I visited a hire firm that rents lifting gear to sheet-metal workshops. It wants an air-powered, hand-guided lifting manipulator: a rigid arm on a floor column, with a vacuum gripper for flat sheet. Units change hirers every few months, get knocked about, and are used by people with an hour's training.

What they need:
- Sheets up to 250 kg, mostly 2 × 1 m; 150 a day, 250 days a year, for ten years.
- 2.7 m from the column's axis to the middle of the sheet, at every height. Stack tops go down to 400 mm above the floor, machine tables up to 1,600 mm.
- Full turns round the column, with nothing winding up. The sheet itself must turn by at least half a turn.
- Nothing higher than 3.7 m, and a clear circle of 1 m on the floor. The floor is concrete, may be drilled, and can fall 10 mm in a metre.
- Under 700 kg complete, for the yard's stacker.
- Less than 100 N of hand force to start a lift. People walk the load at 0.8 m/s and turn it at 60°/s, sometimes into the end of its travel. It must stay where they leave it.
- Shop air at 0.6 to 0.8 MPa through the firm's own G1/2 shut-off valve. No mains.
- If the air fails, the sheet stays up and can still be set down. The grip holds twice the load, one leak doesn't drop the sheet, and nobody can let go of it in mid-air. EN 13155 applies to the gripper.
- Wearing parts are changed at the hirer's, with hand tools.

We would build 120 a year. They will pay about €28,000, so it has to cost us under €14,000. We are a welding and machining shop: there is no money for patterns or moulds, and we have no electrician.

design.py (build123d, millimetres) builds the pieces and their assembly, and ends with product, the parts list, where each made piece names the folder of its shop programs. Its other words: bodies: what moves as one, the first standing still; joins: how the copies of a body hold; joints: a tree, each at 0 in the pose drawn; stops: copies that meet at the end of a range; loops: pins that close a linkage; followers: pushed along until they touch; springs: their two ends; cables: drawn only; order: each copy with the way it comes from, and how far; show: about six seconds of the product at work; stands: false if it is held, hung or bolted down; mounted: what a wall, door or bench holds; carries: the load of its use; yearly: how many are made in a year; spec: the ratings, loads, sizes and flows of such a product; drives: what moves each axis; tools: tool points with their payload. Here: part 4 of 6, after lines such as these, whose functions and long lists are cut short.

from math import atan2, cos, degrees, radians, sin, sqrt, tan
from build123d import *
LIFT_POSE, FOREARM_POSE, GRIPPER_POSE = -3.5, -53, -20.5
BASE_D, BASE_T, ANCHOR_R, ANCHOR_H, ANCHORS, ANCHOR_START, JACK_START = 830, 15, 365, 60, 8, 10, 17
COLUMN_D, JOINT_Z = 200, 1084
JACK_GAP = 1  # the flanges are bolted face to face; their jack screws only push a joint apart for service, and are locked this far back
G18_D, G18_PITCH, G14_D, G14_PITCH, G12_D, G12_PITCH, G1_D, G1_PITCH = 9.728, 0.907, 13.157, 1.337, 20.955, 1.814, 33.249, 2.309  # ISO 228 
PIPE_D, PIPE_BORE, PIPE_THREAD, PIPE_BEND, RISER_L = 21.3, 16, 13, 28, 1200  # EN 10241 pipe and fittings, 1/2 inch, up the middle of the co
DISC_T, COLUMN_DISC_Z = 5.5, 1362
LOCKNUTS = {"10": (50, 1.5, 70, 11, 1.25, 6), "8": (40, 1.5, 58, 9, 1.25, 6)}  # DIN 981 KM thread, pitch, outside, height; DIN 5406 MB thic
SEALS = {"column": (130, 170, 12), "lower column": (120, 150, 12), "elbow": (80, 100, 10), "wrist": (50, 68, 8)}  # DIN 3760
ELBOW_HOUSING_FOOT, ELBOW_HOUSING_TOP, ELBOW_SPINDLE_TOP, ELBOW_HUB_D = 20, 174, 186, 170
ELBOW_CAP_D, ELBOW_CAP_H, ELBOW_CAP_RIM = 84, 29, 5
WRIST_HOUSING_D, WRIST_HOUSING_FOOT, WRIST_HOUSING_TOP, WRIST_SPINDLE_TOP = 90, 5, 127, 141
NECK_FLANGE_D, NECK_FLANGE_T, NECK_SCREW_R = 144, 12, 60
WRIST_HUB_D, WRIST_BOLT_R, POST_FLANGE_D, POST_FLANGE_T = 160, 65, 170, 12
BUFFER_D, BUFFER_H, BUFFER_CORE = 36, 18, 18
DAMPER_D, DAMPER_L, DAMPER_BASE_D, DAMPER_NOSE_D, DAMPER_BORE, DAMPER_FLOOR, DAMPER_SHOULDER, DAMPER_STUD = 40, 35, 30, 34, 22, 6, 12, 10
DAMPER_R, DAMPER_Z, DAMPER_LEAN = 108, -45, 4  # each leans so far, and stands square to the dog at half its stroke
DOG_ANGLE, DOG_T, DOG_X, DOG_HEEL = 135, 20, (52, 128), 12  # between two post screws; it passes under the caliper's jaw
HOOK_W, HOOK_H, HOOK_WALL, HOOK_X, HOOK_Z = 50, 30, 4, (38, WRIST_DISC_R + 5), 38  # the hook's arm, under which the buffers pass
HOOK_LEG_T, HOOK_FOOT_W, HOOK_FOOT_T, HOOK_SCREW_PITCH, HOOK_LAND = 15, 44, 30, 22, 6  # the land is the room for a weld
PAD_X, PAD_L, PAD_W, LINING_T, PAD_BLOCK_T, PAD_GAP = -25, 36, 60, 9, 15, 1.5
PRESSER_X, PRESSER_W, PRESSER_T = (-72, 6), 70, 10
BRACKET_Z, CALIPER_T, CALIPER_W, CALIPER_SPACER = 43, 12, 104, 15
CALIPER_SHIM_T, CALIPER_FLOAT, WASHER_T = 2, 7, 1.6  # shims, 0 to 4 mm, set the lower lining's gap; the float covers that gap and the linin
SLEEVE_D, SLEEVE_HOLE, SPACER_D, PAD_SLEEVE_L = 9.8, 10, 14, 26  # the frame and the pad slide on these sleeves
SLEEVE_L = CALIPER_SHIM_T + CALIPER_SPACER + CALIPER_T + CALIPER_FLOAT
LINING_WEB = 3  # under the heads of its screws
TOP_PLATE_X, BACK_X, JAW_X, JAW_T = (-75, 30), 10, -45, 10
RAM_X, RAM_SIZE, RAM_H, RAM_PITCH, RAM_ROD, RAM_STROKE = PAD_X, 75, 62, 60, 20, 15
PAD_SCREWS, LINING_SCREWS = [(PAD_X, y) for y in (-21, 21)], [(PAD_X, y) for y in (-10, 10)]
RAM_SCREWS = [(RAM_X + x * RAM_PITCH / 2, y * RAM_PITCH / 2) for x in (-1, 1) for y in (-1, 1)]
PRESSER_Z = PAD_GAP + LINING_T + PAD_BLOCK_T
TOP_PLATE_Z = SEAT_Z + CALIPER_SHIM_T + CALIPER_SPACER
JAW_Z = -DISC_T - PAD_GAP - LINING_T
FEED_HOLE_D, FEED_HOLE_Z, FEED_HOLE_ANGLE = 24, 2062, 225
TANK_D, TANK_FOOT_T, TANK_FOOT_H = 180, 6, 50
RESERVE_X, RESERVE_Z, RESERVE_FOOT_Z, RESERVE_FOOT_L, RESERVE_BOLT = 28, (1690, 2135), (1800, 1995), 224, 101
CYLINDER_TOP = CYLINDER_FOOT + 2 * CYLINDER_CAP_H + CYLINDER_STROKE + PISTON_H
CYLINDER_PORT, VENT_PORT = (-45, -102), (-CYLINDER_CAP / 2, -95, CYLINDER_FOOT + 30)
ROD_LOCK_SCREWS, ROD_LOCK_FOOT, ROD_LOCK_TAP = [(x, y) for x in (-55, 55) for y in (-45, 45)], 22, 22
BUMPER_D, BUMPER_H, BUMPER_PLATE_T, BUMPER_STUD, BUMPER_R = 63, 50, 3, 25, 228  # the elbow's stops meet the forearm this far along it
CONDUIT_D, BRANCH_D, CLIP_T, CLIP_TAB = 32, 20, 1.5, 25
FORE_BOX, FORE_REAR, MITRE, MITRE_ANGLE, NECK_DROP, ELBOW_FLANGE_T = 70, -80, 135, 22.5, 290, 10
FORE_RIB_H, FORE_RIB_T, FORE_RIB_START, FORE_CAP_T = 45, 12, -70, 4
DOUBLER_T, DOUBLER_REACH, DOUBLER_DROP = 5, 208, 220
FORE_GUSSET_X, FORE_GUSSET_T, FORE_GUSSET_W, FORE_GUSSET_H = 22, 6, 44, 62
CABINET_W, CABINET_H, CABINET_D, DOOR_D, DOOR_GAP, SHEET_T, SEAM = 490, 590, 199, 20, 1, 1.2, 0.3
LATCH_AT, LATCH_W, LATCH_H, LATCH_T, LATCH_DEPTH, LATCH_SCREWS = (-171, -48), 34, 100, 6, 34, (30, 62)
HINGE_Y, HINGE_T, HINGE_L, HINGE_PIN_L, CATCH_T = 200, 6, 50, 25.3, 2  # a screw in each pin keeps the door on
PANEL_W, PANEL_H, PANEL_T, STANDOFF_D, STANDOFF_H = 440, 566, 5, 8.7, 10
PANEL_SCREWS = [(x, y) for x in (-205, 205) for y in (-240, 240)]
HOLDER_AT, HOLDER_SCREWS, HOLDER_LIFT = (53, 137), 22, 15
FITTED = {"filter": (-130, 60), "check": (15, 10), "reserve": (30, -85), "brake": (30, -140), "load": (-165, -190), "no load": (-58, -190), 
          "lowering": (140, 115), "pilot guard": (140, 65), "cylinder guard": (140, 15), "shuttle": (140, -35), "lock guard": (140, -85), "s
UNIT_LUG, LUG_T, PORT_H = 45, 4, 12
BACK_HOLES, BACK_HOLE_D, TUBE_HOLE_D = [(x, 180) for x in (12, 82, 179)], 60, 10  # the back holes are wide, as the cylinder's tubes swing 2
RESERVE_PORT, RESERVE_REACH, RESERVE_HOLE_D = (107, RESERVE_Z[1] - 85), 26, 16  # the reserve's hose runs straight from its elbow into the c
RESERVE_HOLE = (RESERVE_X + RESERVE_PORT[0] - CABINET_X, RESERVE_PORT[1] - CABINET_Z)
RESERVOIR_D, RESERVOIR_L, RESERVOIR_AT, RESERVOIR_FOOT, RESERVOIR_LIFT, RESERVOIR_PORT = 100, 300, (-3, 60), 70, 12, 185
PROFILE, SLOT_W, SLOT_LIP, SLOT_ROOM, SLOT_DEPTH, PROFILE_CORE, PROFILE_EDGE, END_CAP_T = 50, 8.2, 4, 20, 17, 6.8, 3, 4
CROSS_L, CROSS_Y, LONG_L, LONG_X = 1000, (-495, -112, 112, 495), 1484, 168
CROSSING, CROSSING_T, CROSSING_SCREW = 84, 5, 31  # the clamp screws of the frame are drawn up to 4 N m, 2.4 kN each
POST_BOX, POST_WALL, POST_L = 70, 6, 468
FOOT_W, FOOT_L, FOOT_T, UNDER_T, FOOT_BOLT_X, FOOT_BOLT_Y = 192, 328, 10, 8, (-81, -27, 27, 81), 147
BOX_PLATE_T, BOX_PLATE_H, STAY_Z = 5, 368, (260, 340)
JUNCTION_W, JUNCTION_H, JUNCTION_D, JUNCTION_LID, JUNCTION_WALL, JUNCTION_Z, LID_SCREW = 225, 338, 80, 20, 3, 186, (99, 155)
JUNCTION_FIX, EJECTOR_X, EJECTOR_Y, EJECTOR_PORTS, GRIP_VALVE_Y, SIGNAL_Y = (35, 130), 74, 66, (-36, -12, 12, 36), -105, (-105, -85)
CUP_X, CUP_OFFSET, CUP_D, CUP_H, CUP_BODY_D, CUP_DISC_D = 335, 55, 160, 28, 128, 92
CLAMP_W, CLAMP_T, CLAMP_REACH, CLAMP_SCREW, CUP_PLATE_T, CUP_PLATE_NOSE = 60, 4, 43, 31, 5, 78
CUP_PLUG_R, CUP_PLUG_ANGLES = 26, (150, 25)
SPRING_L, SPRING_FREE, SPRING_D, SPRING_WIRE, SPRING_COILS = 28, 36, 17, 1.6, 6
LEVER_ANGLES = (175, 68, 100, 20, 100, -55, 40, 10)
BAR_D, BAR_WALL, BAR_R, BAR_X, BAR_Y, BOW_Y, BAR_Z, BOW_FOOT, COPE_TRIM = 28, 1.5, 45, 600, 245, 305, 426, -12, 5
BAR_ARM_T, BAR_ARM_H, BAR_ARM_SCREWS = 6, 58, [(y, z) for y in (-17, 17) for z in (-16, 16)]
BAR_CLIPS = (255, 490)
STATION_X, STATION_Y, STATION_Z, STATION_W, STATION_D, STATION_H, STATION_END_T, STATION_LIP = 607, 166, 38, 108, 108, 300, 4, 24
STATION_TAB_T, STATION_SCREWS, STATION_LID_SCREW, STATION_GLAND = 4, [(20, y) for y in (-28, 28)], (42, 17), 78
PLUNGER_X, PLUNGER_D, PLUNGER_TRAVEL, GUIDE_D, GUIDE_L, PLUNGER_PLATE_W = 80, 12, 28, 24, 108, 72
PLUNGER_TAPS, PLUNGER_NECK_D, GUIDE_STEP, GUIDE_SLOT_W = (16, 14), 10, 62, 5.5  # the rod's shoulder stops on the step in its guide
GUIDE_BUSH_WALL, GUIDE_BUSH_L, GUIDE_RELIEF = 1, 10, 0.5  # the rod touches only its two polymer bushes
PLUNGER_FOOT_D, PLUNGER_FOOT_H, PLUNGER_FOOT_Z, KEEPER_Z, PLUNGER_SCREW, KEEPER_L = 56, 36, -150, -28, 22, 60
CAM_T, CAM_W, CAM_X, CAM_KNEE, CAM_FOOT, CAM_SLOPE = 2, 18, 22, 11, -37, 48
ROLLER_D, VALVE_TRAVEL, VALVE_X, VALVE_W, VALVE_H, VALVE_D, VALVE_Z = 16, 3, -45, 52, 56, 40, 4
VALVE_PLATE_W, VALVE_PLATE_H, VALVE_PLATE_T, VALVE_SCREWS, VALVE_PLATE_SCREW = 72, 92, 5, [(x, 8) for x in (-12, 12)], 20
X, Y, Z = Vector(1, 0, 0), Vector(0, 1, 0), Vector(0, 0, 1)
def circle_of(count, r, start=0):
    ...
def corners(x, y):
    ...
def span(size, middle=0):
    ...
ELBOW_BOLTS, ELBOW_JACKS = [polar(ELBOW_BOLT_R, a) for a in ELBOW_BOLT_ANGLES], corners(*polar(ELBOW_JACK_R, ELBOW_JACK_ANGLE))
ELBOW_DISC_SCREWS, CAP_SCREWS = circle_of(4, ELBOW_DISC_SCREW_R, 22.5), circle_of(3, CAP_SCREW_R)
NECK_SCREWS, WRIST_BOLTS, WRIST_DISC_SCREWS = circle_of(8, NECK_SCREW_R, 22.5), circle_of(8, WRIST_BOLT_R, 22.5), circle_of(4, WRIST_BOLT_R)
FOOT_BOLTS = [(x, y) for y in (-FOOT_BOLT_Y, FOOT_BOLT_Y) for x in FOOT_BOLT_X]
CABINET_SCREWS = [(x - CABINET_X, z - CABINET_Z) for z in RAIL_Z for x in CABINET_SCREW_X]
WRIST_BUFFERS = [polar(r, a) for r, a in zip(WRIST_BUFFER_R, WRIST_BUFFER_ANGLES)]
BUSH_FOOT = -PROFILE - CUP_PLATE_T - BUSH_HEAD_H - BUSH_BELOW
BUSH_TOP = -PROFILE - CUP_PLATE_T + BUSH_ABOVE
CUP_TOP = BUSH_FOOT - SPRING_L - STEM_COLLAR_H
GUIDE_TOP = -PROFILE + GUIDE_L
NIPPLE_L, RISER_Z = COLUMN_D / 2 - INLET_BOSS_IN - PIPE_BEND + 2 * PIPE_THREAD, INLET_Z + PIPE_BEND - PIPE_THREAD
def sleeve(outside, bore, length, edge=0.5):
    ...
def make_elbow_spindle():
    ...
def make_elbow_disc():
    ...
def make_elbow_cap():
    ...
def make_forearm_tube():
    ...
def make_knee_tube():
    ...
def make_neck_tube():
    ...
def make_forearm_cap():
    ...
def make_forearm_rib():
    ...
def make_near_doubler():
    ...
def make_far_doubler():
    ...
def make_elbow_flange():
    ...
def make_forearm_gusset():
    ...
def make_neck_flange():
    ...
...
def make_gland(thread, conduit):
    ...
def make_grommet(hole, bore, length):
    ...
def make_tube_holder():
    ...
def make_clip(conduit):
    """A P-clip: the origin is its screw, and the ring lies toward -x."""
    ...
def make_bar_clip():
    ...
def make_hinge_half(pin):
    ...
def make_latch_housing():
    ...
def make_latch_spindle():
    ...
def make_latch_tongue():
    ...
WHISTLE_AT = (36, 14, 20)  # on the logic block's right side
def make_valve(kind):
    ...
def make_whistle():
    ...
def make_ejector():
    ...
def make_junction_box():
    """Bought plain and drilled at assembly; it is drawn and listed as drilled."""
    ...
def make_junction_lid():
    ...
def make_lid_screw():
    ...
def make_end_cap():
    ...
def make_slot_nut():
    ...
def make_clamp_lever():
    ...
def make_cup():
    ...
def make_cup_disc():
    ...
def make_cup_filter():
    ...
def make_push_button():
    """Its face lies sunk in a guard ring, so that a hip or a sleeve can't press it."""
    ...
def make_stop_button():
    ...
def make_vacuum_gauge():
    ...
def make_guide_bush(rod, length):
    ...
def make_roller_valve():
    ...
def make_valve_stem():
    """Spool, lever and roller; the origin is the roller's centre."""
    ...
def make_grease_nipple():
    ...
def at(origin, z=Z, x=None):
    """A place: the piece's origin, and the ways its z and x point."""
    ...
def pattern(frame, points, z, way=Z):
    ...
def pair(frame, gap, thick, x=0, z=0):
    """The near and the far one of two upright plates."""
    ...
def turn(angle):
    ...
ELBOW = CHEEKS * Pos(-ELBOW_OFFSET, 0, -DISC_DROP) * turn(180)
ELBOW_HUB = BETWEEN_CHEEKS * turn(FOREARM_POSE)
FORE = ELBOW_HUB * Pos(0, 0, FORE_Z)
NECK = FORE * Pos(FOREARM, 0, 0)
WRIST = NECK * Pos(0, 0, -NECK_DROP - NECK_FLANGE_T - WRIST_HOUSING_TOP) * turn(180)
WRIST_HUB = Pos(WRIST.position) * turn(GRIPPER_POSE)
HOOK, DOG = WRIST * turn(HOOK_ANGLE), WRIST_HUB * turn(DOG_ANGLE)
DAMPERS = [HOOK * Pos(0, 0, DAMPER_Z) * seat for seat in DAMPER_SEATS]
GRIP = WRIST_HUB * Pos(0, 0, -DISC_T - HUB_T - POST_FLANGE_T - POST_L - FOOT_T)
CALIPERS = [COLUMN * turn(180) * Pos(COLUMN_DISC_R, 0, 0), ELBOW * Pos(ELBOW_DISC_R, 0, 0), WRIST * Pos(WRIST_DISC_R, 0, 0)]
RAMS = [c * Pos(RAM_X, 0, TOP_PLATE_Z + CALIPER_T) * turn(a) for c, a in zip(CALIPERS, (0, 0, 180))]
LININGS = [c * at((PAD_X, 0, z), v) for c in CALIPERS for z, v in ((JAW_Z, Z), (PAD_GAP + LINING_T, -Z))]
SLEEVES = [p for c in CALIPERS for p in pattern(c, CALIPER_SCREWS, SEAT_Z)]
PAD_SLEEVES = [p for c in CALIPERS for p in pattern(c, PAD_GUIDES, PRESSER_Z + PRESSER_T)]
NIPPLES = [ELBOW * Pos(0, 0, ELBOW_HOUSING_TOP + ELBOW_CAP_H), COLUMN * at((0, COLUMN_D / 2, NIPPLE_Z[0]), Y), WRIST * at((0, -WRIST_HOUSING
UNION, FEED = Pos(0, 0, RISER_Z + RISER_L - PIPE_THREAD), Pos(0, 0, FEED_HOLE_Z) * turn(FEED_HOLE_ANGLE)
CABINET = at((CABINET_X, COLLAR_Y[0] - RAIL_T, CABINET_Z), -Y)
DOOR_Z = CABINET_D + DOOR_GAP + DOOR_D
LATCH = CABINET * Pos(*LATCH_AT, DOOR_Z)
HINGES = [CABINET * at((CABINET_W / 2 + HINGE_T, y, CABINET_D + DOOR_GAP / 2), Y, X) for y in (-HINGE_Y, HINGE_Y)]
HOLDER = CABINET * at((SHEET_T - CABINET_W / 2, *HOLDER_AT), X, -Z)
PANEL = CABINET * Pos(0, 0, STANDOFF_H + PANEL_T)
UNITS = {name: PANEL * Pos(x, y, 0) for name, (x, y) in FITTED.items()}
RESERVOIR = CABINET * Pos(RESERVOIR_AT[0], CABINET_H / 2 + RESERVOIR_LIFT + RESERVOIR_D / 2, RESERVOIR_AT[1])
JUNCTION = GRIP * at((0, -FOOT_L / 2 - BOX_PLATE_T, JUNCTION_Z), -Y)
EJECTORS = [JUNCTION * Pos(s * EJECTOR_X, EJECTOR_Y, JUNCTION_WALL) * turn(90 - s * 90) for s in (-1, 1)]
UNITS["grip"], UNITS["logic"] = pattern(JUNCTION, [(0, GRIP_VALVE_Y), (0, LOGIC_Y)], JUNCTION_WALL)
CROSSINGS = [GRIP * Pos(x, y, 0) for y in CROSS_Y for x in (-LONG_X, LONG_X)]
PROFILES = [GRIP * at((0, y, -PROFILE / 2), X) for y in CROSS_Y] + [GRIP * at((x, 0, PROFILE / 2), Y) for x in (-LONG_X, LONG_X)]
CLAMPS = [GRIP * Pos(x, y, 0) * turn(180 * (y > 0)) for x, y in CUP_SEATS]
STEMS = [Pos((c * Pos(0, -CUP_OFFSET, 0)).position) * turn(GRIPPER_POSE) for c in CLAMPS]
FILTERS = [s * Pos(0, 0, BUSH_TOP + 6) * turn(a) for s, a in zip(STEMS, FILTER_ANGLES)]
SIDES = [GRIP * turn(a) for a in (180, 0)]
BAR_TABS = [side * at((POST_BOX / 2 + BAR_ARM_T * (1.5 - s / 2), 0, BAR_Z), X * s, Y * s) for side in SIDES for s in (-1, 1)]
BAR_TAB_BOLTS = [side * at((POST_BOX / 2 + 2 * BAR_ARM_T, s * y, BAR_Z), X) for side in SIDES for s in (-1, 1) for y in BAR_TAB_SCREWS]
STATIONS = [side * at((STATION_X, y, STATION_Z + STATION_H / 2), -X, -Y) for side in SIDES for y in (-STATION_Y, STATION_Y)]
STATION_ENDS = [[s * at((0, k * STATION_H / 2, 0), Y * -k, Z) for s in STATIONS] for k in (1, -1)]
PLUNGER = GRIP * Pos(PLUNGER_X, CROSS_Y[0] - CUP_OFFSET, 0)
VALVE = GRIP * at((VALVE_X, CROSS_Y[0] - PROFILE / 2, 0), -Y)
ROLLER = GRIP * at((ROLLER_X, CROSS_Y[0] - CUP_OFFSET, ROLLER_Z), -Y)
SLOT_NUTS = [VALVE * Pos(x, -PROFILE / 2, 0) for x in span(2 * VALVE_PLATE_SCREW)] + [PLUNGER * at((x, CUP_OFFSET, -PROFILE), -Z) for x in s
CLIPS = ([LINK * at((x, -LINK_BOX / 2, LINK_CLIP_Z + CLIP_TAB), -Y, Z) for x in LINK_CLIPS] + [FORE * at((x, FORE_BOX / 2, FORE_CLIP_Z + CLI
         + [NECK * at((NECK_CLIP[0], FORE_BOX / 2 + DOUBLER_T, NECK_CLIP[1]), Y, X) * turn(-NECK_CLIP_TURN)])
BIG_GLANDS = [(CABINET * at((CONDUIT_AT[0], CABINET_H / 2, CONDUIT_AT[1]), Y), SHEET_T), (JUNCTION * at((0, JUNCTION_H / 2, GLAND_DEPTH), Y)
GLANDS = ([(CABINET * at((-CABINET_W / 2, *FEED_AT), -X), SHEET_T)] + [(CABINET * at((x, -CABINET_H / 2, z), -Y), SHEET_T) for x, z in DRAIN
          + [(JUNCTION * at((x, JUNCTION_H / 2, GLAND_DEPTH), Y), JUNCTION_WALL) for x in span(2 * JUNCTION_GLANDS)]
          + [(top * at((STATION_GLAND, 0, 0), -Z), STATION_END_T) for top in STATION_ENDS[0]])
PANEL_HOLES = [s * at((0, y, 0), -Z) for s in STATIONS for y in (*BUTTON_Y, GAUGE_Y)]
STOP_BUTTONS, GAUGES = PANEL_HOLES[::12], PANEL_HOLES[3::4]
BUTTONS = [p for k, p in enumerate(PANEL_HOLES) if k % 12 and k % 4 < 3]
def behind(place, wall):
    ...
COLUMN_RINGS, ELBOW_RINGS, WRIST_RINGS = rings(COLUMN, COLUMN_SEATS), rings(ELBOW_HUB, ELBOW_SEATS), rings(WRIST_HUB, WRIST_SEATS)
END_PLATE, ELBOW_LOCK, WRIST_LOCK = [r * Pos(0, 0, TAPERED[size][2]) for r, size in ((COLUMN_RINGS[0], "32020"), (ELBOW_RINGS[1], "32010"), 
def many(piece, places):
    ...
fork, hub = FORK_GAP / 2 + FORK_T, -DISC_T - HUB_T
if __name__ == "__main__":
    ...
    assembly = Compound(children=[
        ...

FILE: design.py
        ELBOW_LOCK * Pos(0, 0, LOCKNUTS["10"][4]) * make_locknut("10"),  # Elbow locknut-1
        ELBOW * Pos(0, 0, ELBOW_HOUSING_TOP) * make_elbow_cap(),  # Elbow cap-1
        *many(make_socket_screw(5, 12), pattern(ELBOW, CAP_SCREWS, ELBOW_HOUSING_TOP + ELBOW_CAP_RIM)),  # Elbow cap screw
        *many(make_grease_nipple(), NIPPLES),  # Grease nipple
        ELBOW_HUB * make_elbow_spindle(),  # Elbow spindle-1
        ELBOW_HUB * Pos(0, 0, -DISC_T) * make_elbow_disc(),  # Elbow disc-1
        *many(make_socket_screw(8, 20), pattern(ELBOW_HUB, ELBOW_DISC_SCREWS, 0) + pattern(WRIST_HUB, WRIST_DISC_SCREWS, 0)),  # Disc screw
        *many(make_buffer(), pattern(WRIST_HUB, WRIST_BUFFERS, 0)),  # Buffer
        *many(sleeve(BUFFER_CORE, 12, BUFFER_H, 0), pattern(WRIST_HUB, WRIST_BUFFERS, 0)),  # Buffer core
        *many(make_socket_screw(12, 20), pattern(WRIST_HUB, WRIST_BUFFERS, -DISC_T, -Z)),  # Buffer screw
        ELBOW_HUB * Pos(0, 0, hub - ELBOW_FLANGE_T) * make_elbow_flange(),  # Elbow flange-1
        *many(make_socket_screw(12, 25), pattern(ELBOW_HUB, ELBOW_BOLTS, hub - ELBOW_FLANGE_T, -Z)),  # Elbow screw
        *many(make_socket_screw(8, 45), pattern(ELBOW_HUB, ELBOW_JACKS, hub - JACK_GAP - 45, -Z)),  # Elbow jack screw
        *many(make_nut(8, 13, 6.8), pattern(ELBOW_HUB, ELBOW_JACKS, hub - ELBOW_FLANGE_T, -Z)),  # Elbow jack nut
        FORE * Pos(FORE_REAR, 0, 0) * make_forearm_tube(),  # Forearm tube-1
        NECK * Pos(-MITRE, 0, 0) * Rot(0, 45, 0) * make_knee_tube(),  # Knee tube-1
        NECK * Pos(0, 0, -MITRE) * Rot(0, 90, 0) * make_neck_tube(),  # Neck tube-1
        FORE * at((FORE_REAR, 0, 0), -X) * make_forearm_cap(),  # Forearm cap-1
        FORE * at((0, FORE_RIB_T / 2, -FORE_BOX / 2), -Y) * make_forearm_rib(),  # Forearm rib-1
        pair(NECK, FORE_BOX, DOUBLER_T)[0] * make_near_doubler(),  # Near doubler-1
        pair(NECK, FORE_BOX, DOUBLER_T)[1] * make_far_doubler(),  # Far doubler-1
        *many(make_forearm_gusset(), [FORE * turn(a) * at((x - FORE_GUSSET_T / 2, FORE_BOX / 2, FORE_BOX / 2), X) for a in (0, 180) for x in span(2 * FORE_GUSSET_X)]),  # Forearm gusset
        WRIST * Pos(0, 0, WRIST_HOUSING_TOP) * make_neck_flange(),  # Neck flange-1
        *many(make_socket_screw(8, 30), pattern(WRIST, NECK_SCREWS, WRIST_HOUSING_TOP + NECK_FLANGE_T)),  # Neck screw
        WRIST * make_wrist_housing(),  # Wrist housing-1
        WRIST * Pos(0, 0, BRACKET_Z) * make_wrist_bracket(),  # Wrist bracket-1
        HOOK * Pos(0, 0, HOOK_Z) * make_hook_arm(),  # Hook arm-1
        HOOK * at((HOOK_X[1], 0, 0), X) * make_hook_leg(),  # Hook leg-1
        HOOK * Pos(0, 0, DAMPER_Z - HOOK_FOOT_T / 2) * make_hook_foot(),  # Hook foot-1
        *many(make_button_screw(10, 30), [HOOK * at((HOOK_X[1] + HOOK_LEG_T, y, DAMPER_Z), X) for y in span(HOOK_SCREW_PITCH)]),  # Hook screw
        *many(make_damper(), DAMPERS),  # Damper
        *many(make_damper_screw(), DAMPERS),  # Damper screw
        *many(make_bearing_cup("32008"), WRIST_RINGS),  # Wrist cup
        *many(make_bearing_cone("32008"), WRIST_RINGS),  # Wrist cone
        WRIST * Pos(0, 0, WRIST_HOUSING_FOOT) * make_lip_seal("wrist"),  # Wrist seal-1
        WRIST_LOCK * make_tab_washer("8"),  # Wrist tab washer-1
        WRIST_LOCK * Pos(0, 0, LOCKNUTS["8"][4]) * make_locknut("8"),  # Wrist locknut-1
        WRIST_HUB * make_wrist_spindle(),  # Wrist spindle-1
        WRIST_HUB * Pos(0, 0, -DISC_T) * make_wrist_disc(),  # Wrist disc-1
        *many(make_caliper_top(), [c * Pos(0, 0, TOP_PLATE_Z) for c in CALIPERS]),  # Caliper top
        *many(make_caliper_back(), [c * at((BACK_X, 0, JAW_Z), X) for c in CALIPERS]),  # Caliper back
        *many(make_caliper_jaw(), [c * Pos(0, 0, JAW_Z - JAW_T) for c in CALIPERS]),  # Caliper jaw
        *many(sleeve(16, SLEEVE_HOLE, CALIPER_SHIM_T, 0), SLEEVES),  # Caliper shim
        *many(make_caliper_spacer(), [p * Pos(0, 0, CALIPER_SHIM_T) for p in SLEEVES]),  # Caliper spacer
        *many(make_guide_sleeve(), SLEEVES),  # Guide sleeve
        *many(sleeve(12, 6.4, WASHER_T, 0), [p * Pos(0, 0, SLEEVE_L) for p in SLEEVES]),  # Caliper washer
        *many(make_socket_screw(6, 50), [p * Pos(0, 0, SLEEVE_L + WASHER_T) for p in SLEEVES]),  # Caliper screw

        *many(make_pad_sleeve(), PAD_SLEEVES),  # Pad sleeve
        *many(make_socket_screw(6, 35), [p * Pos(0, 0, PAD_SLEEVE_L) for p in PAD_SLEEVES]),  # Pad sleeve screw
        *many(make_pressure_plate(), [c * Pos(0, 0, PRESSER_Z) for c in CALIPERS]),  # Pressure plate
        *many(make_pad_block(), [c * Pos(0, 0, PRESSER_Z - PAD_BLOCK_T) for c in CALIPERS]),  # Pad block
        *many(make_button_screw(6, 20), [p for c in CALIPERS for p in pattern(c, PAD_SCREWS, PRESSER_Z + PRESSER_T)]),  # Pad screw
        *many(make_lining(), LININGS),  # Lining
        *many(make_button_screw(4, 10), [p * Pos(0, y, LINING_WEB) for p in LININGS for _, y in LINING_SCREWS]),  # Lining screw
        *many(make_brake_cylinder(), RAMS),  # Brake cylinder
        *many(make_brake_piston(), RAMS),  # Brake piston
        *many(make_socket_screw(6, 70), [p for c in CALIPERS for p in pattern(c, RAM_SCREWS, TOP_PLATE_Z + CALIPER_T + RAM_H)]),  # Brake cylinder screw
        CABINET * make_cabinet(),  # Cabinet-1
        CABINET * at((0, 0, DOOR_Z), -Z, -X) * make_cabinet_door(),  # Cabinet door-1
        CABINET * at((SHEET_T - CABINET_W / 2, LATCH_AT[1], DOOR_Z - LATCH_DEPTH + CATCH_T), -Z) * make_door_catch(),  # Door catch-1
        *many(make_hinge_half(True), HINGES),  # Hinge pin half
        *many(make_hinge_half(False), HINGES),  # Hinge socket half
        *many(make_button_screw(4, 6), [h * Pos(0, 0, HINGE_PIN_L) for h in HINGES]),  # Hinge screw
        LATCH * make_latch_housing(),  # Latch housing-1
        LATCH * make_latch_spindle(),  # Latch spindle-1
        LATCH * Pos(0, 0, -LATCH_DEPTH) * make_latch_tongue(),  # Latch tongue-1
        LATCH * at((0, 0, -LATCH_DEPTH - 3), -Z) * make_socket_screw(5, 12),  # Tongue screw-1
        *many(make_button_screw(4, 6), pattern(LATCH, [(0, y) for y in LATCH_SCREWS], -SHEET_T, -Z)),  # Latch screw
        HOLDER * make_tube_holder(),  # Tube holder-1
        *many(make_button_screw(4, 8), pattern(HOLDER, [(0, y) for y in span(HOLDER_SCREWS)], -SHEET_T, -Z)),  # Holder screw
        *many(make_hex_bolt(8, 13, 5.3, 10), pattern(CABINET, CABINET_SCREWS, SHEET_T)),  # Cabinet screw
        *many(sleeve(STANDOFF_D, 6, STANDOFF_H, 0), pattern(CABINET, PANEL_SCREWS, 0)),  # Panel spacer
        PANEL * Pos(0, 0, -PANEL_T) * make_valve_panel(),  # Valve panel-1
        *many(make_socket_screw(6, 14), pattern(PANEL, PANEL_SCREWS, 0)),  # Panel screw
        UNITS["filter"] * make_valve("filter"),  # Filter regulator-1
        UNITS["check"] * make_valve("check"),  # Check manifold-1
        UNITS["lowering"] * make_valve("pilot"),  # Lowering valve-1
        *many(make_valve("regulator"), [UNITS["load"], UNITS["no load"]]),  # Pilot regulator
        UNITS["selector"] * make_valve("selector"),  # Selector valve-1
        UNITS["sensing"] * make_valve("pilot"),  # Sensing valve-1
        UNITS["brake"] * make_valve("pilot"),  # Brake valve-1
        UNITS["reserve"] * make_valve("reserve"),  # Reserve manifold-1
        *many(make_valve("relay"), [UNITS[f"{name} guard"] for name in ("load", "pilot", "cylinder", "lock")]),  # Guard valve
        UNITS["delay"] * make_valve("relay"),  # Delay valve-1
        UNITS["shuttle"] * make_valve("relay"),  # Shuttle valve-1
        UNITS["grip"] * make_valve("pilot"),  # Grip valve-1
        UNITS["logic"] * make_valve("logic"),  # Logic block-1
        UNITS["logic"] * at(WHISTLE_AT, X, Z) * make_whistle(),  # Whistle-1
        *many(make_socket_screw(5, 10), [p for name in FITTED for p in pattern(UNITS[name], circle_of(2, UNIT_LUG), LUG_T)]),  # Valve screw
        RESERVOIR * make_reservoir(),  # Reservoir-1
        *many(make_socket_screw(6, 10), [CABINET * at((RESERVOIR_AT[0] + x, CABINET_H / 2 - SHEET_T, RESERVOIR_AT[1]), -Y) for x in span(2 * RESERVOIR_FOOT)]),  # Reservoir screw
        *many(make_gland(40, CONDUIT_D), [g for g, _ in BIG_GLANDS]),  # Big gland
        *many(make_nut(40, 46, 6), [behind(*g) for g in BIG_GLANDS]),  # Big gland nut
        *many(make_gland(25, BRANCH_D), [g for g, _ in GLANDS]),  # Gland
        *many(make_nut(25, 30, 6), [behind(*g) for g in GLANDS]),  # Gland nut
        FEED * at((COLUMN_D / 2, 0, 0), X) * make_grommet(FEED_HOLE_D, 18, 8),  # Feed grommet-1
        *many(make_grommet(BACK_HOLE_D, BACK_HOLE_D - 6, 6), pattern(CABINET, BACK_HOLES, SHEET_T) + pattern(PANEL, BACK_HOLES, 0)),  # Back grommet
        *many(make_grommet(RESERVE_HOLE_D, 10.5, 6), pattern(CABINET, [RESERVE_HOLE], SHEET_T) + pattern(PANEL, [RESERVE_HOLE], 0)),  # Reserve grommet
        *many(make_grommet(TUBE_HOLE_D, 6.5, 4), [CABINET * at((x, CABINET_H / 2, RESERVOIR_AT[1]), Y) for x in span(2 * RESERVOIR_PORT, RESERVOIR_AT[0])]),  # Tube grommet
        *many(make_clip(CONDUIT_D), CLIPS),  # Conduit clip
        *many(make_button_screw(4, 6), [c * Pos(0, 0, CLIP_T) for c in CLIPS]),  # Clip screw
        WRIST_HUB * Pos(0, 0, hub - POST_FLANGE_T) * make_post_flange(),  # Post flange-1
        DOG * at((0, DOG_T / 2, 0), -Y) * make_stop_dog(),  # Stop dog-1
        *many(make_socket_screw(10, 25), pattern(WRIST_HUB, WRIST_BOLTS, hub - POST_FLANGE_T, -Z)),  # Post screw
        GRIP * Pos(0, 0, FOOT_T) * make_post(),  # Post-1
        GRIP * make_post_foot(),  # Post foot-1
        GRIP * at((0, -FOOT_L / 2, 0), -Y) * make_box_plate(),  # Box plate-1
        GRIP * at((-BOX_PLATE_T / 2, -FOOT_L / 2, STAY_Z[0]), X) * make_box_stay(),  # Box stay-1
        GRIP * Pos(0, 0, -PROFILE - UNDER_T) * make_under_plate(),  # Under plate-1
        *many(make_socket_screw(8, 80), pattern(GRIP, FOOT_BOLTS, FOOT_T)),  # Foot screw
        *many(make_cross_profile(), PROFILES[:4]),  # Cross profile
        *many(make_long_profile(), PROFILES[4:]),  # Long profile
        *many(make_end_cap(), [p * at((0, 0, s * (length / 2 - END_CAP_T)), Z * s) for p, length in zip(PROFILES, [CROSS_L] * 4 + [LONG_L] * 2) for s in (-1, 1)]),  # End cap
        *many(make_crossing_plate(), [c * Pos(0, 0, z) for z in (PROFILE, -PROFILE - CROSSING_T) for c in CROSSINGS]),  # Crossing plate
        *many(make_nut(8, 13, 9.2), [p for c in CROSSINGS for p in pattern(c, corners(CROSSING_SCREW, CROSSING_SCREW), -PROFILE - CROSSING_T, -Z)]),  # Crossing nut
        *many(sleeve(16, 8.4, WASHER_T, 0), [p for c in CROSSINGS for p in pattern(c, corners(CROSSING_SCREW, CROSSING_SCREW), PROFILE + CROSSING_T)]),  # Crossing washer
        *many(make_socket_screw(8, 130), [p for c in CROSSINGS for p in pattern(c, corners(CROSSING_SCREW, CROSSING_SCREW), PROFILE + CROSSING_T + WASHER_T)]),  # Crossing screw
        *many(make_cup_clamp(), [c * at((0, 0, CLAMP_T), -Z) for c in CLAMPS]),  # Cup clamp
        *many(make_cup_plate(), [c * Pos(0, 0, -PROFILE - CUP_PLATE_T) for c in CLAMPS]),  # Cup plate
        *many(make_nut(8, 13, 6.8), [c * at((0, CLAMP_SCREW, -PROFILE - CUP_PLATE_T), -Z) for c in CLAMPS]),  # Clamp nut
        *many(make_clamp_lever(), [Pos((c * Pos(0, CLAMP_SCREW, CLAMP_T)).position) * turn(GRIPPER_POSE + a) for c, a in zip(CLAMPS, LEVER_ANGLES)]),  # Clamp lever
        *many(make_stem_bush(), [s * Pos(0, 0, -PROFILE - CUP_PLATE_T) for s in STEMS]),  # Stem bush
        *many(make_nut(20, 30, 10), [s * Pos(0, 0, -PROFILE) for s in STEMS]),  # Bush nut
        *many(make_cup_stem(), [s * Pos(0, 0, CUP_TOP) for s in STEMS]),  # Cup stem
        *many(make_stem_spring(), [s * Pos(0, 0, BUSH_FOOT - SPRING_L) for s in STEMS]),  # Stem spring
        *many(make_nut(12, 18, 6), [s * Pos(0, 0, BUSH_TOP) for s in STEMS]),  # Stem nut
        *many(make_cup_filter(), FILTERS),  # Cup filter
        *many(make_cup(), [s * Pos(0, 0, CUP_TOP) for s in STEMS]),  # Cup
        *many(make_cup_disc(), [s * Pos(0, 0, CUP_TOP) * turn(CUP_PLUG_ANGLES[k % 2]) for k, s in enumerate(STEMS)]),  # Cup disc
        *many(make_handle_arm(), [side * at((POST_BOX / 2, 0, BAR_Z), X) for side in SIDES]),  # Handle arm
        *many(make_socket_screw(6, 12), [side * at((POST_BOX / 2 + BAR_ARM_T, y, BAR_Z + z), X) for side in SIDES for y, z in BAR_ARM_SCREWS]),  # Handle screw
        *many(make_handle_tab(), BAR_TABS),  # Handle tab
        *many(make_socket_screw(8, 22), BAR_TAB_BOLTS),  # Handle tab screw
        *many(make_nut(8, 13, 6.8), [behind(b, 2 * BAR_ARM_T) for b in BAR_TAB_BOLTS]),  # Handle tab nut
        *many(make_handle_tube(), [GRIP * at((0, y, BAR_Z), Y) for y in (-BAR_Y, BAR_Y)]),  # Handle tube
        *many(make_bar_clip(), [GRIP * Pos(s * x, -BAR_Y, BAR_Z) for s in (-1, 1) for x in BAR_CLIPS]),  # Bar clip
        *many(make_handle_bow(), [side * at((BAR_X, 0, BAR_Z), X * s, Y * s) for side in SIDES for s in (-1, 1)]),  # Handle bow
        *many(make_station_tab(), [side * at((STATION_X, s * STATION_Y, z + (s > 0) * STATION_TAB_T), Z * -s, -X) for side in SIDES for s in (-1, 1) for z in (STATION_Z + STATION_H, STATION_Z - STATION_TAB_T)]),  # Station tab
        *many(make_station_shell(), STATIONS),  # Station shell
        *many(make_station_top(), STATION_ENDS[0]),  # Station top
        *many(make_station_bottom(), STATION_ENDS[1]),  # Station bottom
        *many(make_station_lid(), [s * Pos(0, 0, STATION_D) for s in STATIONS]),  # Station lid
        *many(make_button_screw(4, 6), [p for s in STATIONS for p in pattern(s, STATION_LID_SCREWS, STATION_D + SHEET_T)]),  # Station lid screw
        *many(make_button_screw(4, 8), [p for level in STATION_ENDS for end in level for p in pattern(end, STATION_SCREWS, -STATION_TAB_T, -Z)]),  # Station screw
        *many(make_push_button(), BUTTONS),  # Push button
        *many(make_stop_button(), STOP_BUTTONS),  # Stop button
        *many(make_vacuum_gauge(), GAUGES),  # Vacuum gauge
        *many(make_nut(22, 27, 5), [behind(b, SHEET_T) for b in PANEL_HOLES]),  # Button nut
        JUNCTION * make_junction_box(),  # Junction box-1
        JUNCTION * Pos(0, 0, JUNCTION_D) * make_junction_lid(),  # Junction lid-1
        *many(make_lid_screw(), pattern(JUNCTION, corners(*LID_SCREW), JUNCTION_D + JUNCTION_LID - 6)),  # Lid screw
        *many(make_ejector(), EJECTORS),  # Ejector
        *many(make_socket_screw(5, 10), pattern(JUNCTION, corners(*JUNCTION_FIX), JUNCTION_WALL)),  # Box screw
        *many(make_socket_screw(5, 12), pattern(JUNCTION, JUNCTION_UNITS, JUNCTION_WALL + LUG_T)),  # Ejector screw
        *many(make_slot_nut(), SLOT_NUTS),  # Slot nut
        *many(make_button_screw(6, 12), [p * Pos(0, 0, t) for p, t in zip(SLOT_NUTS, [VALVE_PLATE_T] * 2 + [CUP_PLATE_T] * 2)]),  # Slot screw
        PLUNGER * Pos(0, CUP_OFFSET, -PROFILE - CUP_PLATE_T) * make_plunger_plate(),  # Plunger plate-1
        PLUNGER * Pos(0, 0, -PROFILE) * make_plunger_guide(),  # Plunger guide-1
        PLUNGER * Pos(0, 0, -PROFILE - CUP_PLATE_T) * make_guide_bush(PLUNGER_D, CUP_PLATE_T),  # Lower guide bush-1
        PLUNGER * Pos(0, 0, GUIDE_TOP - GUIDE_BUSH_L) * make_guide_bush(PLUNGER_NECK_D, GUIDE_BUSH_L),  # Upper guide bush-1
        PLUNGER * Pos(0, 0, GUIDE_TOP - PLUNGER_L) * make_plunger_rod(),  # Plunger rod-1
        PLUNGER * Pos(0, 0, PLUNGER_FOOT_Z) * make_plunger_foot(),  # Plunger foot-1
        PLUNGER * at((0, 0, GUIDE_TOP + CAM_T), -Z, -X) * make_plunger_cam(),  # Plunger cam-1
        PLUNGER * at((0, 0, GUIDE_TOP - PLUNGER_L - 8), -Z) * make_socket_screw(6, 20),  # Plunger foot screw-1
        PLUNGER * Pos(0, 0, GUIDE_TOP + CAM_T) * make_socket_screw(6, 12),  # Cam screw-1
        PLUNGER * at((CAM_X - PLUNGER_X, 0, KEEPER_Z), -X) * make_hex_bolt(5, 8, 3.5, KEEPER_L),  # Keeper bolt-1
        PLUNGER * at((CAM_X + CAM_T - PLUNGER_X, 0, KEEPER_Z), X) * make_nut(5, 8, 4.7),  # Keeper nut-1
        VALVE * make_valve_plate(),  # Valve plate-1
        VALVE * Pos(0, 0, VALVE_PLATE_T) * make_roller_valve(),  # Roller valve-1
        ROLLER * make_valve_stem(),  # Valve stem-1
        *many(make_socket_screw(5, 45), pattern(VALVE, [(x, VALVE_Z + y) for x, y in VALVE_SCREWS], VALVE_PLATE_T + VALVE_D)),  # Roller valve screw
    ])


# ---- The product
def n(name, first=1, last=None):
    """The copies first to last of a piece."""
    return [f"{name}-{k}" for k in range(first, (last or first) + 1)]


def one(*names):
    return [f"{name}-1" for name in names]


def spot(frame, *p):
    return [round(v, 4) for v in (frame * Pos(*p or (0, 0, 0))).position]


def way(frame, v):
    return [round(c, 6) for c in ((frame * Pos(Vector(v).normalized())).position - frame.position)]


def made(material, finish, *names):
    return {name: {"folder": name.lower().replace(" ", "_"), "material": material, "finish": finish} for name in names}


def standard(finish="blackened steel", **sizes):
    return {name.replace("_", " "): {"bought": size, "finish": finish} for name, size in sizes.items()}


def thread(male, d, pitch, a, b):
    return {"male": male, "d": d, "pitch": pitch, "from": list(a), "to": list(b)}


def axial(male, d, pitch, z0, z1, x=0, y=0):
    return thread(male, d, pitch, (x, y, z0), (x, y, z1))


def unit(what, material, finish, grams=None, *threads):
    return {"bought": what, "material": material, "finish": finish, **({"grams": grams} if grams else {}), **({"threads": list(threads)} if threads else {})}


YELLOW, BLACK, WHITE, STAINLESS, BRIGHT = "#e8bd08 paint", "black plastic", "#c9cbd4 plastic", "stainless steel", "steel"
S235, S355, STEEL, ALU = "mild steel S235", "structural steel S355", "steel", "aluminium"
CYLINDER = "tie-rod pneumatic cylinder, bore 250, stroke 320, 1.0 MPa, low friction, cushioned, with a spring-applied rod lock for 35 kN that 0.35 MPa frees through a quick-exhaust valve; " \
           "ordered with a G1 and a G1/2 port, a short rear eye and a short rod eye bored 62"
UNION_UNIT = "pneumatic rotary union, 1.0 MPa, rotor tapped G1/2, with a torque pin and a push-in elbow for 16 mm tube"
COCK = "quarter-turn 3/2 shut-off and exhaust valve G1/2, 1.6 MPa, with push-in elbow"
RAM = "compact pneumatic cylinder, bore 63, stroke 15, spring return, 1.0 MPa"
PIVOT = "sealed double-row full-complement cylindrical roller bearing SL04 5009 PP, 45 x 75 x 40, greased for life, with snap ring"
BUFFER, BUMPER = "polyurethane buffer 36 x 18 on a steel core, tapped M12", "rubber crane buffer 63 x 50, 200 J, 25 kN, on a steel plate with an M10 stud"
DAMPER = "axial profile damper 40 x 35, co-polyester elastomer, stroke 16, 82 J, 9 kN, with its M8 shoulder screw"
PIECES = {
    **made(S235, YELLOW, "Base plate", "Lower column", "Inlet boss", "Base gusset", "Column flange", "Flange rib", "Housing flange", "Upper column", "Head plate", "Head tie",
           "Lug floor", "Collar", "Cabinet rail", "Tank plate", "Reserve plate", "Far hood side", "Near hood side", "Hood roof", "Pin cap", "Foot cap", "Stop cheek", "Stop lid", "Cheek tie",
           "Elbow cap", "Forearm cap", "Forearm gusset", "Column bracket", "Caliper top", "Caliper back", "Caliper jaw",
           "Pressure plate", "Pad block", "Post", "Post flange", "Post foot", "Box plate", "Box stay", "Under plate"),
    **made(S355, YELLOW, "Column housing", "Column spindle", "Upright", "Cylinder lug", "Arm tube", "Link tube", "Link eye", "Tail plate", "Elbow cheek", "Elbow housing", "Elbow flange",
           "Forearm tube", "Knee tube", "Neck tube", "Forearm rib", "Near doubler", "Far doubler", "Neck flange", "Wrist housing", "Spindle flange", "Elbow bracket", "Wrist bracket",
           "Elbow diaphragm", "Elbow web", "Bumper block", "Hook arm", "Hook leg", "Hook foot", "Stop dog"),
    **made("alloy steel 42CrMo4", "blackened steel", "Elbow spindle", "Wrist spindle"),
    **made("alloy steel 42CrMo4", BRIGHT, "Pivot pin"),
    **made("hardened shaft steel", BRIGHT, "Foot pin", "Tail pin", "Rod pin"),
    **made("free-cutting steel 11SMnPb30", "zinc steel", "Eye spacer", "Caliper spacer"),
    **made("steel C45", YELLOW, "Trunnion", "Stop block", "Rod head"),
    **made(S235, "zinc steel", "Union strap"),
    **made("stainless steel 430", STAINLESS, "Column disc", "Elbow disc", "Wrist disc"),
    **made("steel C45", "blackened steel", "Thrust collar", "End plate"),
    **made("steel DC01", "#a9a9ab paint", "Cabinet", "Cabinet door", "Door catch"),
    **made("aluminium 5052-H32", ALU, "Valve panel"),
    **made("aluminium 6063-T6", "#c3c7d2 anodised aluminium", "Cross profile", "Long profile"),
    **made("stainless steel 304", STAINLESS, "Crossing plate", "Cup clamp", "Cup plate", "Handle arm", "Handle tab", "Station tab", "Station shell", "Station top",
           "Station bottom", "Station lid", "Plunger plate", "Plunger guide", "Plunger cam"),
    **made("stainless spring steel 301", STAINLESS, "Stem spring"),
    **made(S235, "blackened steel", "Valve plate"),
    **made("stainless steel 304", "chrome", "Handle tube", "Handle bow"),
    **made("stainless steel 303", STAINLESS, "Cup stem", "Plunger rod", "Plunger foot", "Guide sleeve", "Pad sleeve"),
    **made("brass C360", "brass", "Stem bush"),
    **standard(Base_jack_screw="ISO4762 M16x50", Flange_jack_screw="ISO4762 M10x50", Column_disc_screw="ISO4762 M6x16", Strap_screw="ISO4762 M6x12",
               Turret_screw="ISO4762 M12x40", Tank_screw="ISO4762 M6x12", Elbow_cap_screw="ISO4762 M5x12", Elbow_screw="ISO4762 M12x25", Neck_screw="ISO4762 M8x30",
               Caliper_screw="ISO4762 M6x50", Pad_screw="ISO7380 M6x20", Buffer_screw="ISO4762 M12x20", Post_screw="ISO4762 M10x25", End_screw="ISO4762 M10x40", Flange_jack_nut="ISO4032 M10",
               Elbow_jack_screw="ISO4762 M8x45", Elbow_jack_nut="ISO4032 M8", Caliper_washer="ISO7089 M6", Pad_sleeve_screw="ISO4762 M6x35", Rod_lock_screw="ISO4762 M12x40"),
    **standard(YELLOW, Flange_bolt="ISO4017 M12x45", Hood_screw="ISO7380 M6x12", Cap_screw="ISO4762 M10x25", Stop_lid_screw="ISO4762 M5x16", Earth_screw="ISO4762 M12x12"),
    **standard("zinc steel", Anchor_washer="ISO7089 M16", Anchor_nut="ISO4032 M16", Stop_rod="ROD M20x800", Stop_nut="ISO4032 M20", Disc_screw="ISO4762 M8x20", Lining_screw="ISO7380 M4x10",
               Brake_cylinder_screw="ISO4762 M6x70", Tongue_screw="ISO4762 M5x12", Latch_screw="ISO7380 M4x6", Cabinet_screw="ISO4017 M8x10", Valve_screw="ISO4762 M5x10",
               Reservoir_screw="ISO4762 M6x10", Clip_screw="ISO7380 M4x6", Box_screw="ISO4762 M5x10", Ejector_screw="ISO4762 M5x12",
               Panel_spacer="STANDOFF M6x10", Panel_screw="ISO4762 M6x14", Hinge_screw="ISO7380 M4x6", Holder_screw="ISO7380 M4x8", Hook_screw="ISO7380 M10x30"),
    **standard(STAINLESS, Foot_screw="ISO4762 M8x80", Crossing_screw="ISO4762 M8x130", Crossing_nut="ISO7040 M8", Clamp_nut="ISO4032 M8", Stem_nut="ISO4035 M12x1", Handle_screw="ISO4762 M6x12", Station_lid_screw="ISO7380 M4x6",
               Station_screw="ISO7380 M4x8", Slot_screw="ISO7380 M6x12", Plunger_foot_screw="ISO4762 M6x20", Cam_screw="ISO4762 M6x12", Keeper_bolt="ISO4017 M5x60", Keeper_nut="ISO4032 M5", Roller_valve_screw="ISO4762 M5x45",
               Crossing_washer="ISO7089 M8", Handle_tab_screw="ISO4762 M8x22", Handle_tab_nut="ISO4032 M8"),
    **standard("brass", Bush_nut="ISO4035 M20x1.5"),
    "Anchor": unit("resin anchor stud M16, the part above the floor", STEEL, "zinc steel", None, axial(True, 16, 2, 0, -ANCHOR_H)),  # 125 more are bonded in the concrete, which nuts and jack screws work against
    **{f"{name} {ring}": unit(f"tapered roller bearing {size}" + " X" * (size != "32914"), STEEL, BRIGHT, round(grams * share)) for ring, share in (("cup", 0.35), ("cone", 0.65))
       for name, size, grams in (("Lower column", "32020", 1900), ("Upper column", "32022", 3050), ("Lower elbow", "32914", 490), ("Upper elbow", "32010", 370), ("Wrist", "32008", 270))},
    **{f"{joint.capitalize()} seal": unit("radial lip seal DIN 3760 {} x {} x {}".format(*size), "rubber NBR", "black rubber") for joint, size in SEALS.items()},
    **{f"{joint} tab washer": unit(f"tab washer DIN 5406 MB{size}", STEEL, BRIGHT) for joint, size in (("Elbow", "10"), ("Wrist", "8"))},
    **{f"{joint} locknut": unit(f"slotted locknut DIN 981 KM{size}", STEEL, BRIGHT, None, axial(False, *LOCKNUTS[size][:2], 0, LOCKNUTS[size][3])) for joint, size in (("Elbow", "10"), ("Wrist", "8"))},
    "Pivot ring": unit(PIVOT, STEEL, BRIGHT, 470),
    "Pivot race": unit(PIVOT, STEEL, BRIGHT, 210),
    "Pivot shim": unit("pack of shim rings DIN 988 45 x 55, 1 mm in all", STEEL, BRIGHT),
    "End shim": unit("pack of shim rings DIN 988 80 x 100, 1 mm in all", STEEL, BRIGHT),
    "Caliper shim": unit("pack of shim rings DIN 988 10 x 16, 2 mm in all", STEEL, BRIGHT),

    "Needle ring": unit("sealed needle roller bearing NA4908-2RS", STEEL, BRIGHT, 150),
    "Needle race": unit("sealed needle roller bearing NA4908-2RS", STEEL, BRIGHT, 95),
    "Inlet valve": unit(COCK, "brass", "#1440d0 paint", 330, axial(True, G12_D, G12_PITCH, 0, -12)),
    "Inlet lever": unit(COCK, "brass", "#d8382a paint", 60),
    **{name: unit(f"barrel nipple EN 10241 R1/2 x {length:g}", STEEL, "zinc steel", None, axial(True, G12_D, G12_PITCH, 0, PIPE_THREAD + 3), axial(True, G12_D, G12_PITCH, length, length - PIPE_THREAD - 3))
       for name, length in (("Inlet nipple", NIPPLE_L), ("Riser pipe", RISER_L))},
    "Inlet elbow": unit("pipe elbow EN 10241 Rp1/2", STEEL, "zinc steel", None, *[thread(False, G12_D, G12_PITCH, v * PIPE_BEND, v * (PIPE_BEND - PIPE_THREAD - 2)) for v in (-X, Z)]),
    "Union rotor": unit(UNION_UNIT, STEEL, BRIGHT, 110, axial(False, G12_D, G12_PITCH, 0, PIPE_THREAD + 2)),
    "Union stator": unit(UNION_UNIT, ALU, ALU, 300),
    "Tank": unit("air receiver 12 l, 1.0 MPa, with feet", STEEL, "#5b9ab8 paint", 7000, thread(False, G14_D, G14_PITCH, (-TANK_D / 2 - 10, 0, TANK_PORTS[0]), (2 - TANK_D / 2, 0, TANK_PORTS[0]))),
    "Reserve tank": unit("air receiver 10 l, 1.0 MPa, with feet and elbow", STEEL, "#5b9ab8 paint", 6000, axial(False, G14_D, G14_PITCH, RESERVE_Z[0] - 13, RESERVE_Z[0])),
    "Relief valve": unit("angle relief valve G1/4, set to 0.9 MPa", "brass", "nickel", 110, axial(True, G14_D, G14_PITCH, 0, -10)),
    "Dump cock": unit("drain and dump cock G1/4, 1.6 MPa", "brass", "nickel", 80, axial(True, G14_D, G14_PITCH, 0, -10)),
    "Reservoir": unit("pilot air reservoir 2 l, 1.0 MPa, with elbows", STEEL, "#0a18c0 paint", 1600,
                      *[thread(False, 6, 1, (x, -RESERVOIR_D / 2 - RESERVOIR_LIFT, 0), (x, 11 - RESERVOIR_D / 2 - RESERVOIR_LIFT, 0)) for x in span(2 * RESERVOIR_FOOT)]),
    "Cylinder barrel": unit(CYLINDER, ALU, "#8d8f92 anodised aluminium", 31800, axial(False, G1_D, G1_PITCH, CYLINDER_TOP, CYLINDER_TOP - 22, *CYLINDER_PORT),
                            thread(False, G12_D, G12_PITCH, VENT_PORT, Vector(VENT_PORT) + X * 18), *[axial(False, 12, 1.75, CYLINDER_TOP, CYLINDER_TOP - ROD_LOCK_TAP, x, y) for x, y in ROD_LOCK_SCREWS]),
    "Cylinder piston": unit(CYLINDER, STEEL, "chrome", 16000),
    "Rod lock": unit(CYLINDER, ALU, "#8d8f92 anodised aluminium", 11000),
    "Lock valve": unit("2/2 blocking valve G1, banjo, normally shut both ways, air-piloted, with two taps on its cylinder side, 1.0 MPa", ALU, ALU, 600, axial(True, G1_D, G1_PITCH, 0, -18),
                       thread(True, G1_D, G1_PITCH, LOCK_OUTLET, Vector(LOCK_OUTLET) + X * 18),
                       *[thread(False, d, pitch, (-TAP_FACE, 0, z), (TAP_THREAD + 2 - TAP_FACE, 0, z)) for (z, d, _), pitch in zip(LOCK_TAPS, (G14_PITCH, G18_PITCH))]),
    "Tap throttle": unit("banjo throttle G1/4 for 8 mm tube, set to 0.94 l/s and sealed, 1.0 MPa", "brass", "nickel", 50, axial(True, G14_D, G14_PITCH, 0, -TAP_THREAD)),
    "Tap orifice": unit("banjo elbow G1/8 for 4 mm tube, with a fixed 0.5 mm orifice, 1.0 MPa", "brass", "nickel", 25, axial(True, G18_D, G18_PITCH, 0, -TAP_THREAD)),
    "Exhaust throttle": unit("exhaust throttle G1 with silencer, set to 5 l/s and sealed, 1.0 MPa", ALU, ALU, 180, axial(True, G1_D, G1_PITCH, 0, -16)),
    "Air fuse": unit("air fuse (excess flow valve) G1/2 with elbow, shuts at 350 l/min, 1.0 MPa", ALU, BLACK, 70, axial(True, G12_D, G12_PITCH, 0, -14)),
    "Grease nipple": unit("grease nipple DIN 71412 M6 x 1", STEEL, "zinc steel", 3, axial(True, 6, 1, 0, -5.5)),
    "Buffer": unit(BUFFER, "TPU", "#d9dcae plastic"),
    "Buffer core": unit(BUFFER, STEEL, "zinc steel", None, axial(False, 12, 1.75, 0, BUFFER_H)),
    "Damper": unit(DAMPER, "TPE", BLACK),
    "Damper screw": unit(DAMPER, STEEL, "zinc steel", None, axial(True, 8, 1.25, 0, -DAMPER_STUD)),
    "Bumper": unit(BUMPER, "rubber NR", "black rubber"),
    "Bumper plate": unit(BUMPER, STEEL, "zinc steel", None, axial(True, 10, 1.5, 0, -BUMPER_STUD)),
    "Lining": unit("moulded friction lining 60 x 36 x 9, with two counterbored holes", "phenolic laminate", "#4a4238 plastic", 38),
    "Brake cylinder": unit(RAM, ALU, ALU, 620),
    "Brake piston": unit(RAM, STEEL, "chrome", 300, axial(True, 10, 1.5, -RAM_DROP, 1 - RAM_DROP - PRESSER_T)),
    "Hinge pin half": unit("weld-on hinge 50 with a tapped pin, pin half", S235, "#a9a9ab paint", None, axial(False, 4, 0.7, HINGE_PIN_L, HINGE_PIN_L - 9)),
    "Hinge socket half": unit("weld-on hinge 50 with a tapped pin, socket half", S235, "#a9a9ab paint"),
    "Latch housing": unit("quarter-turn cabinet latch with friction spindle", "zinc", WHITE, 120, *[axial(False, 4, 0.7, 0, LATCH_T - 0.6, 0, y) for y in LATCH_SCREWS]),
    "Latch spindle": unit("quarter-turn cabinet latch with friction spindle", "zinc", "#a02838 plastic", 40, axial(False, 5, 0.8, -LATCH_DEPTH, 12 - LATCH_DEPTH)),
    "Latch tongue": unit("cam tongue 40 for a quarter-turn latch", STEEL, "zinc steel"),
    "Filter regulator": unit("filter regulator G1/2, 40 um, 1.0 MPa, with gauge", ALU, WHITE, 750),
    "Check manifold": unit("check valve G1/2 with seven-way manifold, 1.0 MPa", ALU, ALU, 400),
    "Reserve manifold": unit("check valve G3/8, soft seat, with five-way manifold, 1.0 MPa", ALU, ALU, 240),
    "Guard valve": unit("pressure sequence valve 3/2 G1/8, normally shut, adjustable from 0.1 to 0.8 MPa", ALU, ALU, 130),
    "Delay valve": unit("time-delay valve 3/2 G1/8, normally shut, on after 0.5 to 10 s, off at once, 1.0 MPa", ALU, ALU, 150),
    "Shuttle valve": unit("shuttle valve G1/8, 1.0 MPa", ALU, ALU, 80),
    "Booster": unit("pilot-operated precision regulator (volume booster) G1, with piped exhaust, pilot gauge port and a check valve in its supply port, 1.0 MPa", ALU, ALU, 1800,
                    thread(False, G1_D, G1_PITCH, (0, 0, 0), (21, 0, 0)), thread(False, G1_D, G1_PITCH, BOOSTER_EXHAUST, Vector(BOOSTER_EXHAUST) - X * 21)),
    "Lowering valve": unit("air-piloted 5/2 valve G1/4, dual supply, spring return, with silencer, 1.0 MPa", ALU, ALU, 210),
    "Pilot regulator": unit("precision regulator G1/4, 0.01 to 0.8 MPa, with gauge", ALU, WHITE, 380),
    "Selector valve": unit("bistable air-piloted 3/2 selector valve G1/4, 1.0 MPa", ALU, ALU, 190),
    "Sensing valve": unit("pressure sequence valve G1/4, normally open, adjustable from 0.1 to 0.8 MPa", ALU, ALU, 190),
    "Brake valve": unit("air-piloted 3/2 valve G1/4, normally open, two outlets, 1.0 MPa", ALU, ALU, 190),
    "Grip valve": unit("bistable air-piloted 3/2 valve G1/4, 1.0 MPa", ALU, ALU, 190),
    "Logic block": unit("pneumatic logic elements (OR, AND, NOT, vacuum relays, flip-flops) on a sub-base with multi-tube sockets, 0.8 MPa", "PA6-GF30", BLACK, 300,
                        thread(False, G18_D, G18_PITCH, WHISTLE_AT, Vector(WHISTLE_AT) - X * 10)),
    "Whistle": unit("pneumatic warning whistle G1/8, 0.8 MPa", "brass", "nickel", 40, axial(True, G18_D, G18_PITCH, 0, -8)),
    "Ejector": unit("multi-stage vacuum ejector, -85 kPa at 0.5 MPa, with pneumatic air-saving control, check valve, blow-off and gauge ports, silencer and four vacuum ports", "PA6-GF30", BLACK, 320),
    "Big gland": unit("conduit gland M40 x 1.5", "PA6", BLACK, None, axial(True, 40, 1.5, 0, -13)),
    "Big gland nut": unit("gland locknut M40 x 1.5", "PA6", BLACK, None, axial(False, 40, 1.5, 0, 6)),
    "Gland": unit("conduit gland M25 x 1.5", "PA6", BLACK, None, axial(True, 25, 1.5, 0, -13)),
    "Gland nut": unit("gland locknut M25 x 1.5", "PA6", BLACK, None, axial(False, 25, 1.5, 0, 6)),
    **{f"{name} grommet": unit(f"push-in rubber bush for a {d} mm hole", "rubber EPDM", "black rubber") for name, d in (("Feed", FEED_HOLE_D), ("Back", BACK_HOLE_D), ("Reserve", RESERVE_HOLE_D), ("Tube", TUBE_HOLE_D))},
    "Tube holder": unit("holder for 6 mm tube, with two M4 inserts", "PA6", BLACK, None, *[axial(False, 4, 0.7, 0, 10, 0, y) for y in span(HOLDER_SCREWS)]),
    **{f"{name} guide bush": unit(f"polymer plain bush ISO 3547 {d} x {d + 2 * GUIDE_BUSH_WALL} x {length}", "acetal (POM)", BLACK)
       for name, d, length in (("Lower", PLUNGER_D, CUP_PLATE_T), ("Upper", PLUNGER_NECK_D, GUIDE_BUSH_L))},
    "Conduit clip": unit("P-clip DIN 3016, 33 mm", "stainless steel 304", STAINLESS),
    "Bar clip": unit("double hose clip 28 / 21 with clamp screw", "stainless steel 304", STAINLESS),
    "End cap": unit("end cap for 50 x 50 profile, with a ribbed peg", "PA6", BLACK),
    "Slot nut": unit("slot nut M6 for 8 mm slot", STEEL, "zinc steel", None, axial(False, 6, 1, -1, -SLOT_LIP - 4.8)),
    "Clamp lever": unit("adjustable clamp lever M8 x 70", "zinc", "black paint", 130, axial(True, 8, 1.25, 0, -70)),
    "Cup filter": unit("swivel elbow M12 x 1 with in-line vacuum filter, for 6 mm tube", "PBT-GF30", "#dcdcd8 plastic", 35, axial(False, 12, 1, 0, 12)),
    "Cup": unit("flat suction cup 160 mm with aluminium backing, M12", "rubber NBR", "black rubber", 190),
    "Cup disc": unit("flat suction cup 160 mm with aluminium backing, M12", ALU, ALU, 200, axial(False, 12, 1, 0, -13)),
    "Push button": unit("pneumatic push-button valve 3/2, 22 mm, with guard ring, 0.8 MPa", "PA6", "#20803a plastic", 45, axial(True, 22, 1, 0, -14)),
    "Stop button": unit("pneumatic emergency-stop valve 3/2, normally open, latching mushroom, 22 mm, 0.8 MPa", "PA6", "#d8382a plastic", 65, axial(True, 22, 1, 0, -14)),
    "Vacuum gauge": unit("panel vacuum gauge 40 mm, 0 to -100 kPa, with red and green ranges, for a 22 mm hole", "ABS", BLACK, 60, axial(True, 22, 1, 0, -14)),
    "Button nut": unit("panel nut M22 x 1", "PA6", BLACK, None, axial(False, 22, 1, 0, 5)),
    "Junction box": unit("ABS enclosure 340 x 225 x 100, base", "ABS", WHITE, None, *[axial(False, 6, 1, JUNCTION_D, JUNCTION_D - 16, x, y) for x, y in corners(*LID_SCREW)]),
    "Junction lid": unit("ABS enclosure 340 x 225 x 100, lid", "ABS", WHITE),
    "Lid screw": unit("enclosure lid screw M6 x 26, cross recess", "PA6", WHITE, None, axial(True, 6, 1, 0, -26)),
    "Roller valve": unit("roller lever valve 3/2, G1/8, spring return, 0.8 MPa", ALU, "#dcdcd8 plastic", 210),
    "Valve stem": unit("roller lever valve 3/2, G1/8, spring return, 0.8 MPa", "acetal (POM)", BLACK, 12),
}
PIECES["Column spindle"]["finish"] = BRIGHT


def caliper(k):
    """What a caliper adds to the body that carries it."""
    return [c for name in ("Caliper shim", "Caliper spacer", "Guide sleeve", "Caliper washer", "Caliper screw") for c in n(name, 4 * k - 3, 4 * k)]


def pin_set(k):
    return [*n("Pivot pin", k), *[c for name in ("Pivot race", "Pivot shim", "Thrust collar", "Pin cap", "Cap screw") for c in n(name, 2 * k - 1, 2 * k)]]


def eye_set(k):
    return n("Link eye", k) + n("Pivot ring", 2 * k - 1, 2 * k)


SWIVELS = {"column": "head", "elbow": "elbow bracket", "wrist": "forearm"}
EIGHT = range(1, 9)
BODIES = {
    "base": one("Base plate"),
    "head": [*one("Column spindle", "Spindle flange", "Column bracket", "Lower column cone", "Upper column cone", "End shim", "End plate", "Union stator", "Union strap", "Upper column",
                  "Head plate", "Head tie", "Lug floor", "Tank plate", "Reserve plate", "Far hood side", "Near hood side", "Hood roof", "Tank", "Relief valve", "Reserve tank", "Foot pin", "Rod pin",
                  "Cabinet", "Door catch", "Valve panel", "Filter regulator", "Check manifold", "Lowering valve", "Reservoir", "Big gland", "Big gland nut", "Feed grommet", "Earth screw", "Dump cock", "Tube holder"),
             *[c for name in ("Upright", "Cylinder lug", "Collar", "Cabinet rail", "Foot cap", "Hinge pin half", "Pilot regulator", "Reservoir screw", "Hinge screw", "Holder screw", "Tube grommet",
                              "Reserve grommet", "Strap screw") for c in n(name, 1, 2)],
             *[c for name in ("Hood screw", "Panel spacer", "Panel screw", "Cabinet screw", "Guard valve", "Gland", "Gland nut") for c in n(name, 1, 4)], *n("Column flange", 2), *n("End screw", 1, 6), *n("Turret screw", 1, 16), *n("Tank screw", 1, 8),
             *n("Pin cap", 9, 10), *n("Cap screw", 9, 12), *one("Selector valve", "Sensing valve", "Brake valve", "Reserve manifold", "Delay valve", "Shuttle valve"),
             *n("Back grommet", 1, 6), *n("Valve screw", 1, 2 * len(FITTED)), *pin_set(1), *pin_set(2), *caliper(1)],
    "upper arm": [*one("Arm tube", "Tail pin", "Needle race", "Stop lid"), *n("Tail plate", 1, 2), *n("Eye spacer", 1, 2), *n("Foot cap", 3, 4), *n("Cap screw", 13, 14), *n("Stop cheek", 1, 2), *n("Stop lid screw", 1, 4), *eye_set(1), *eye_set(3)],
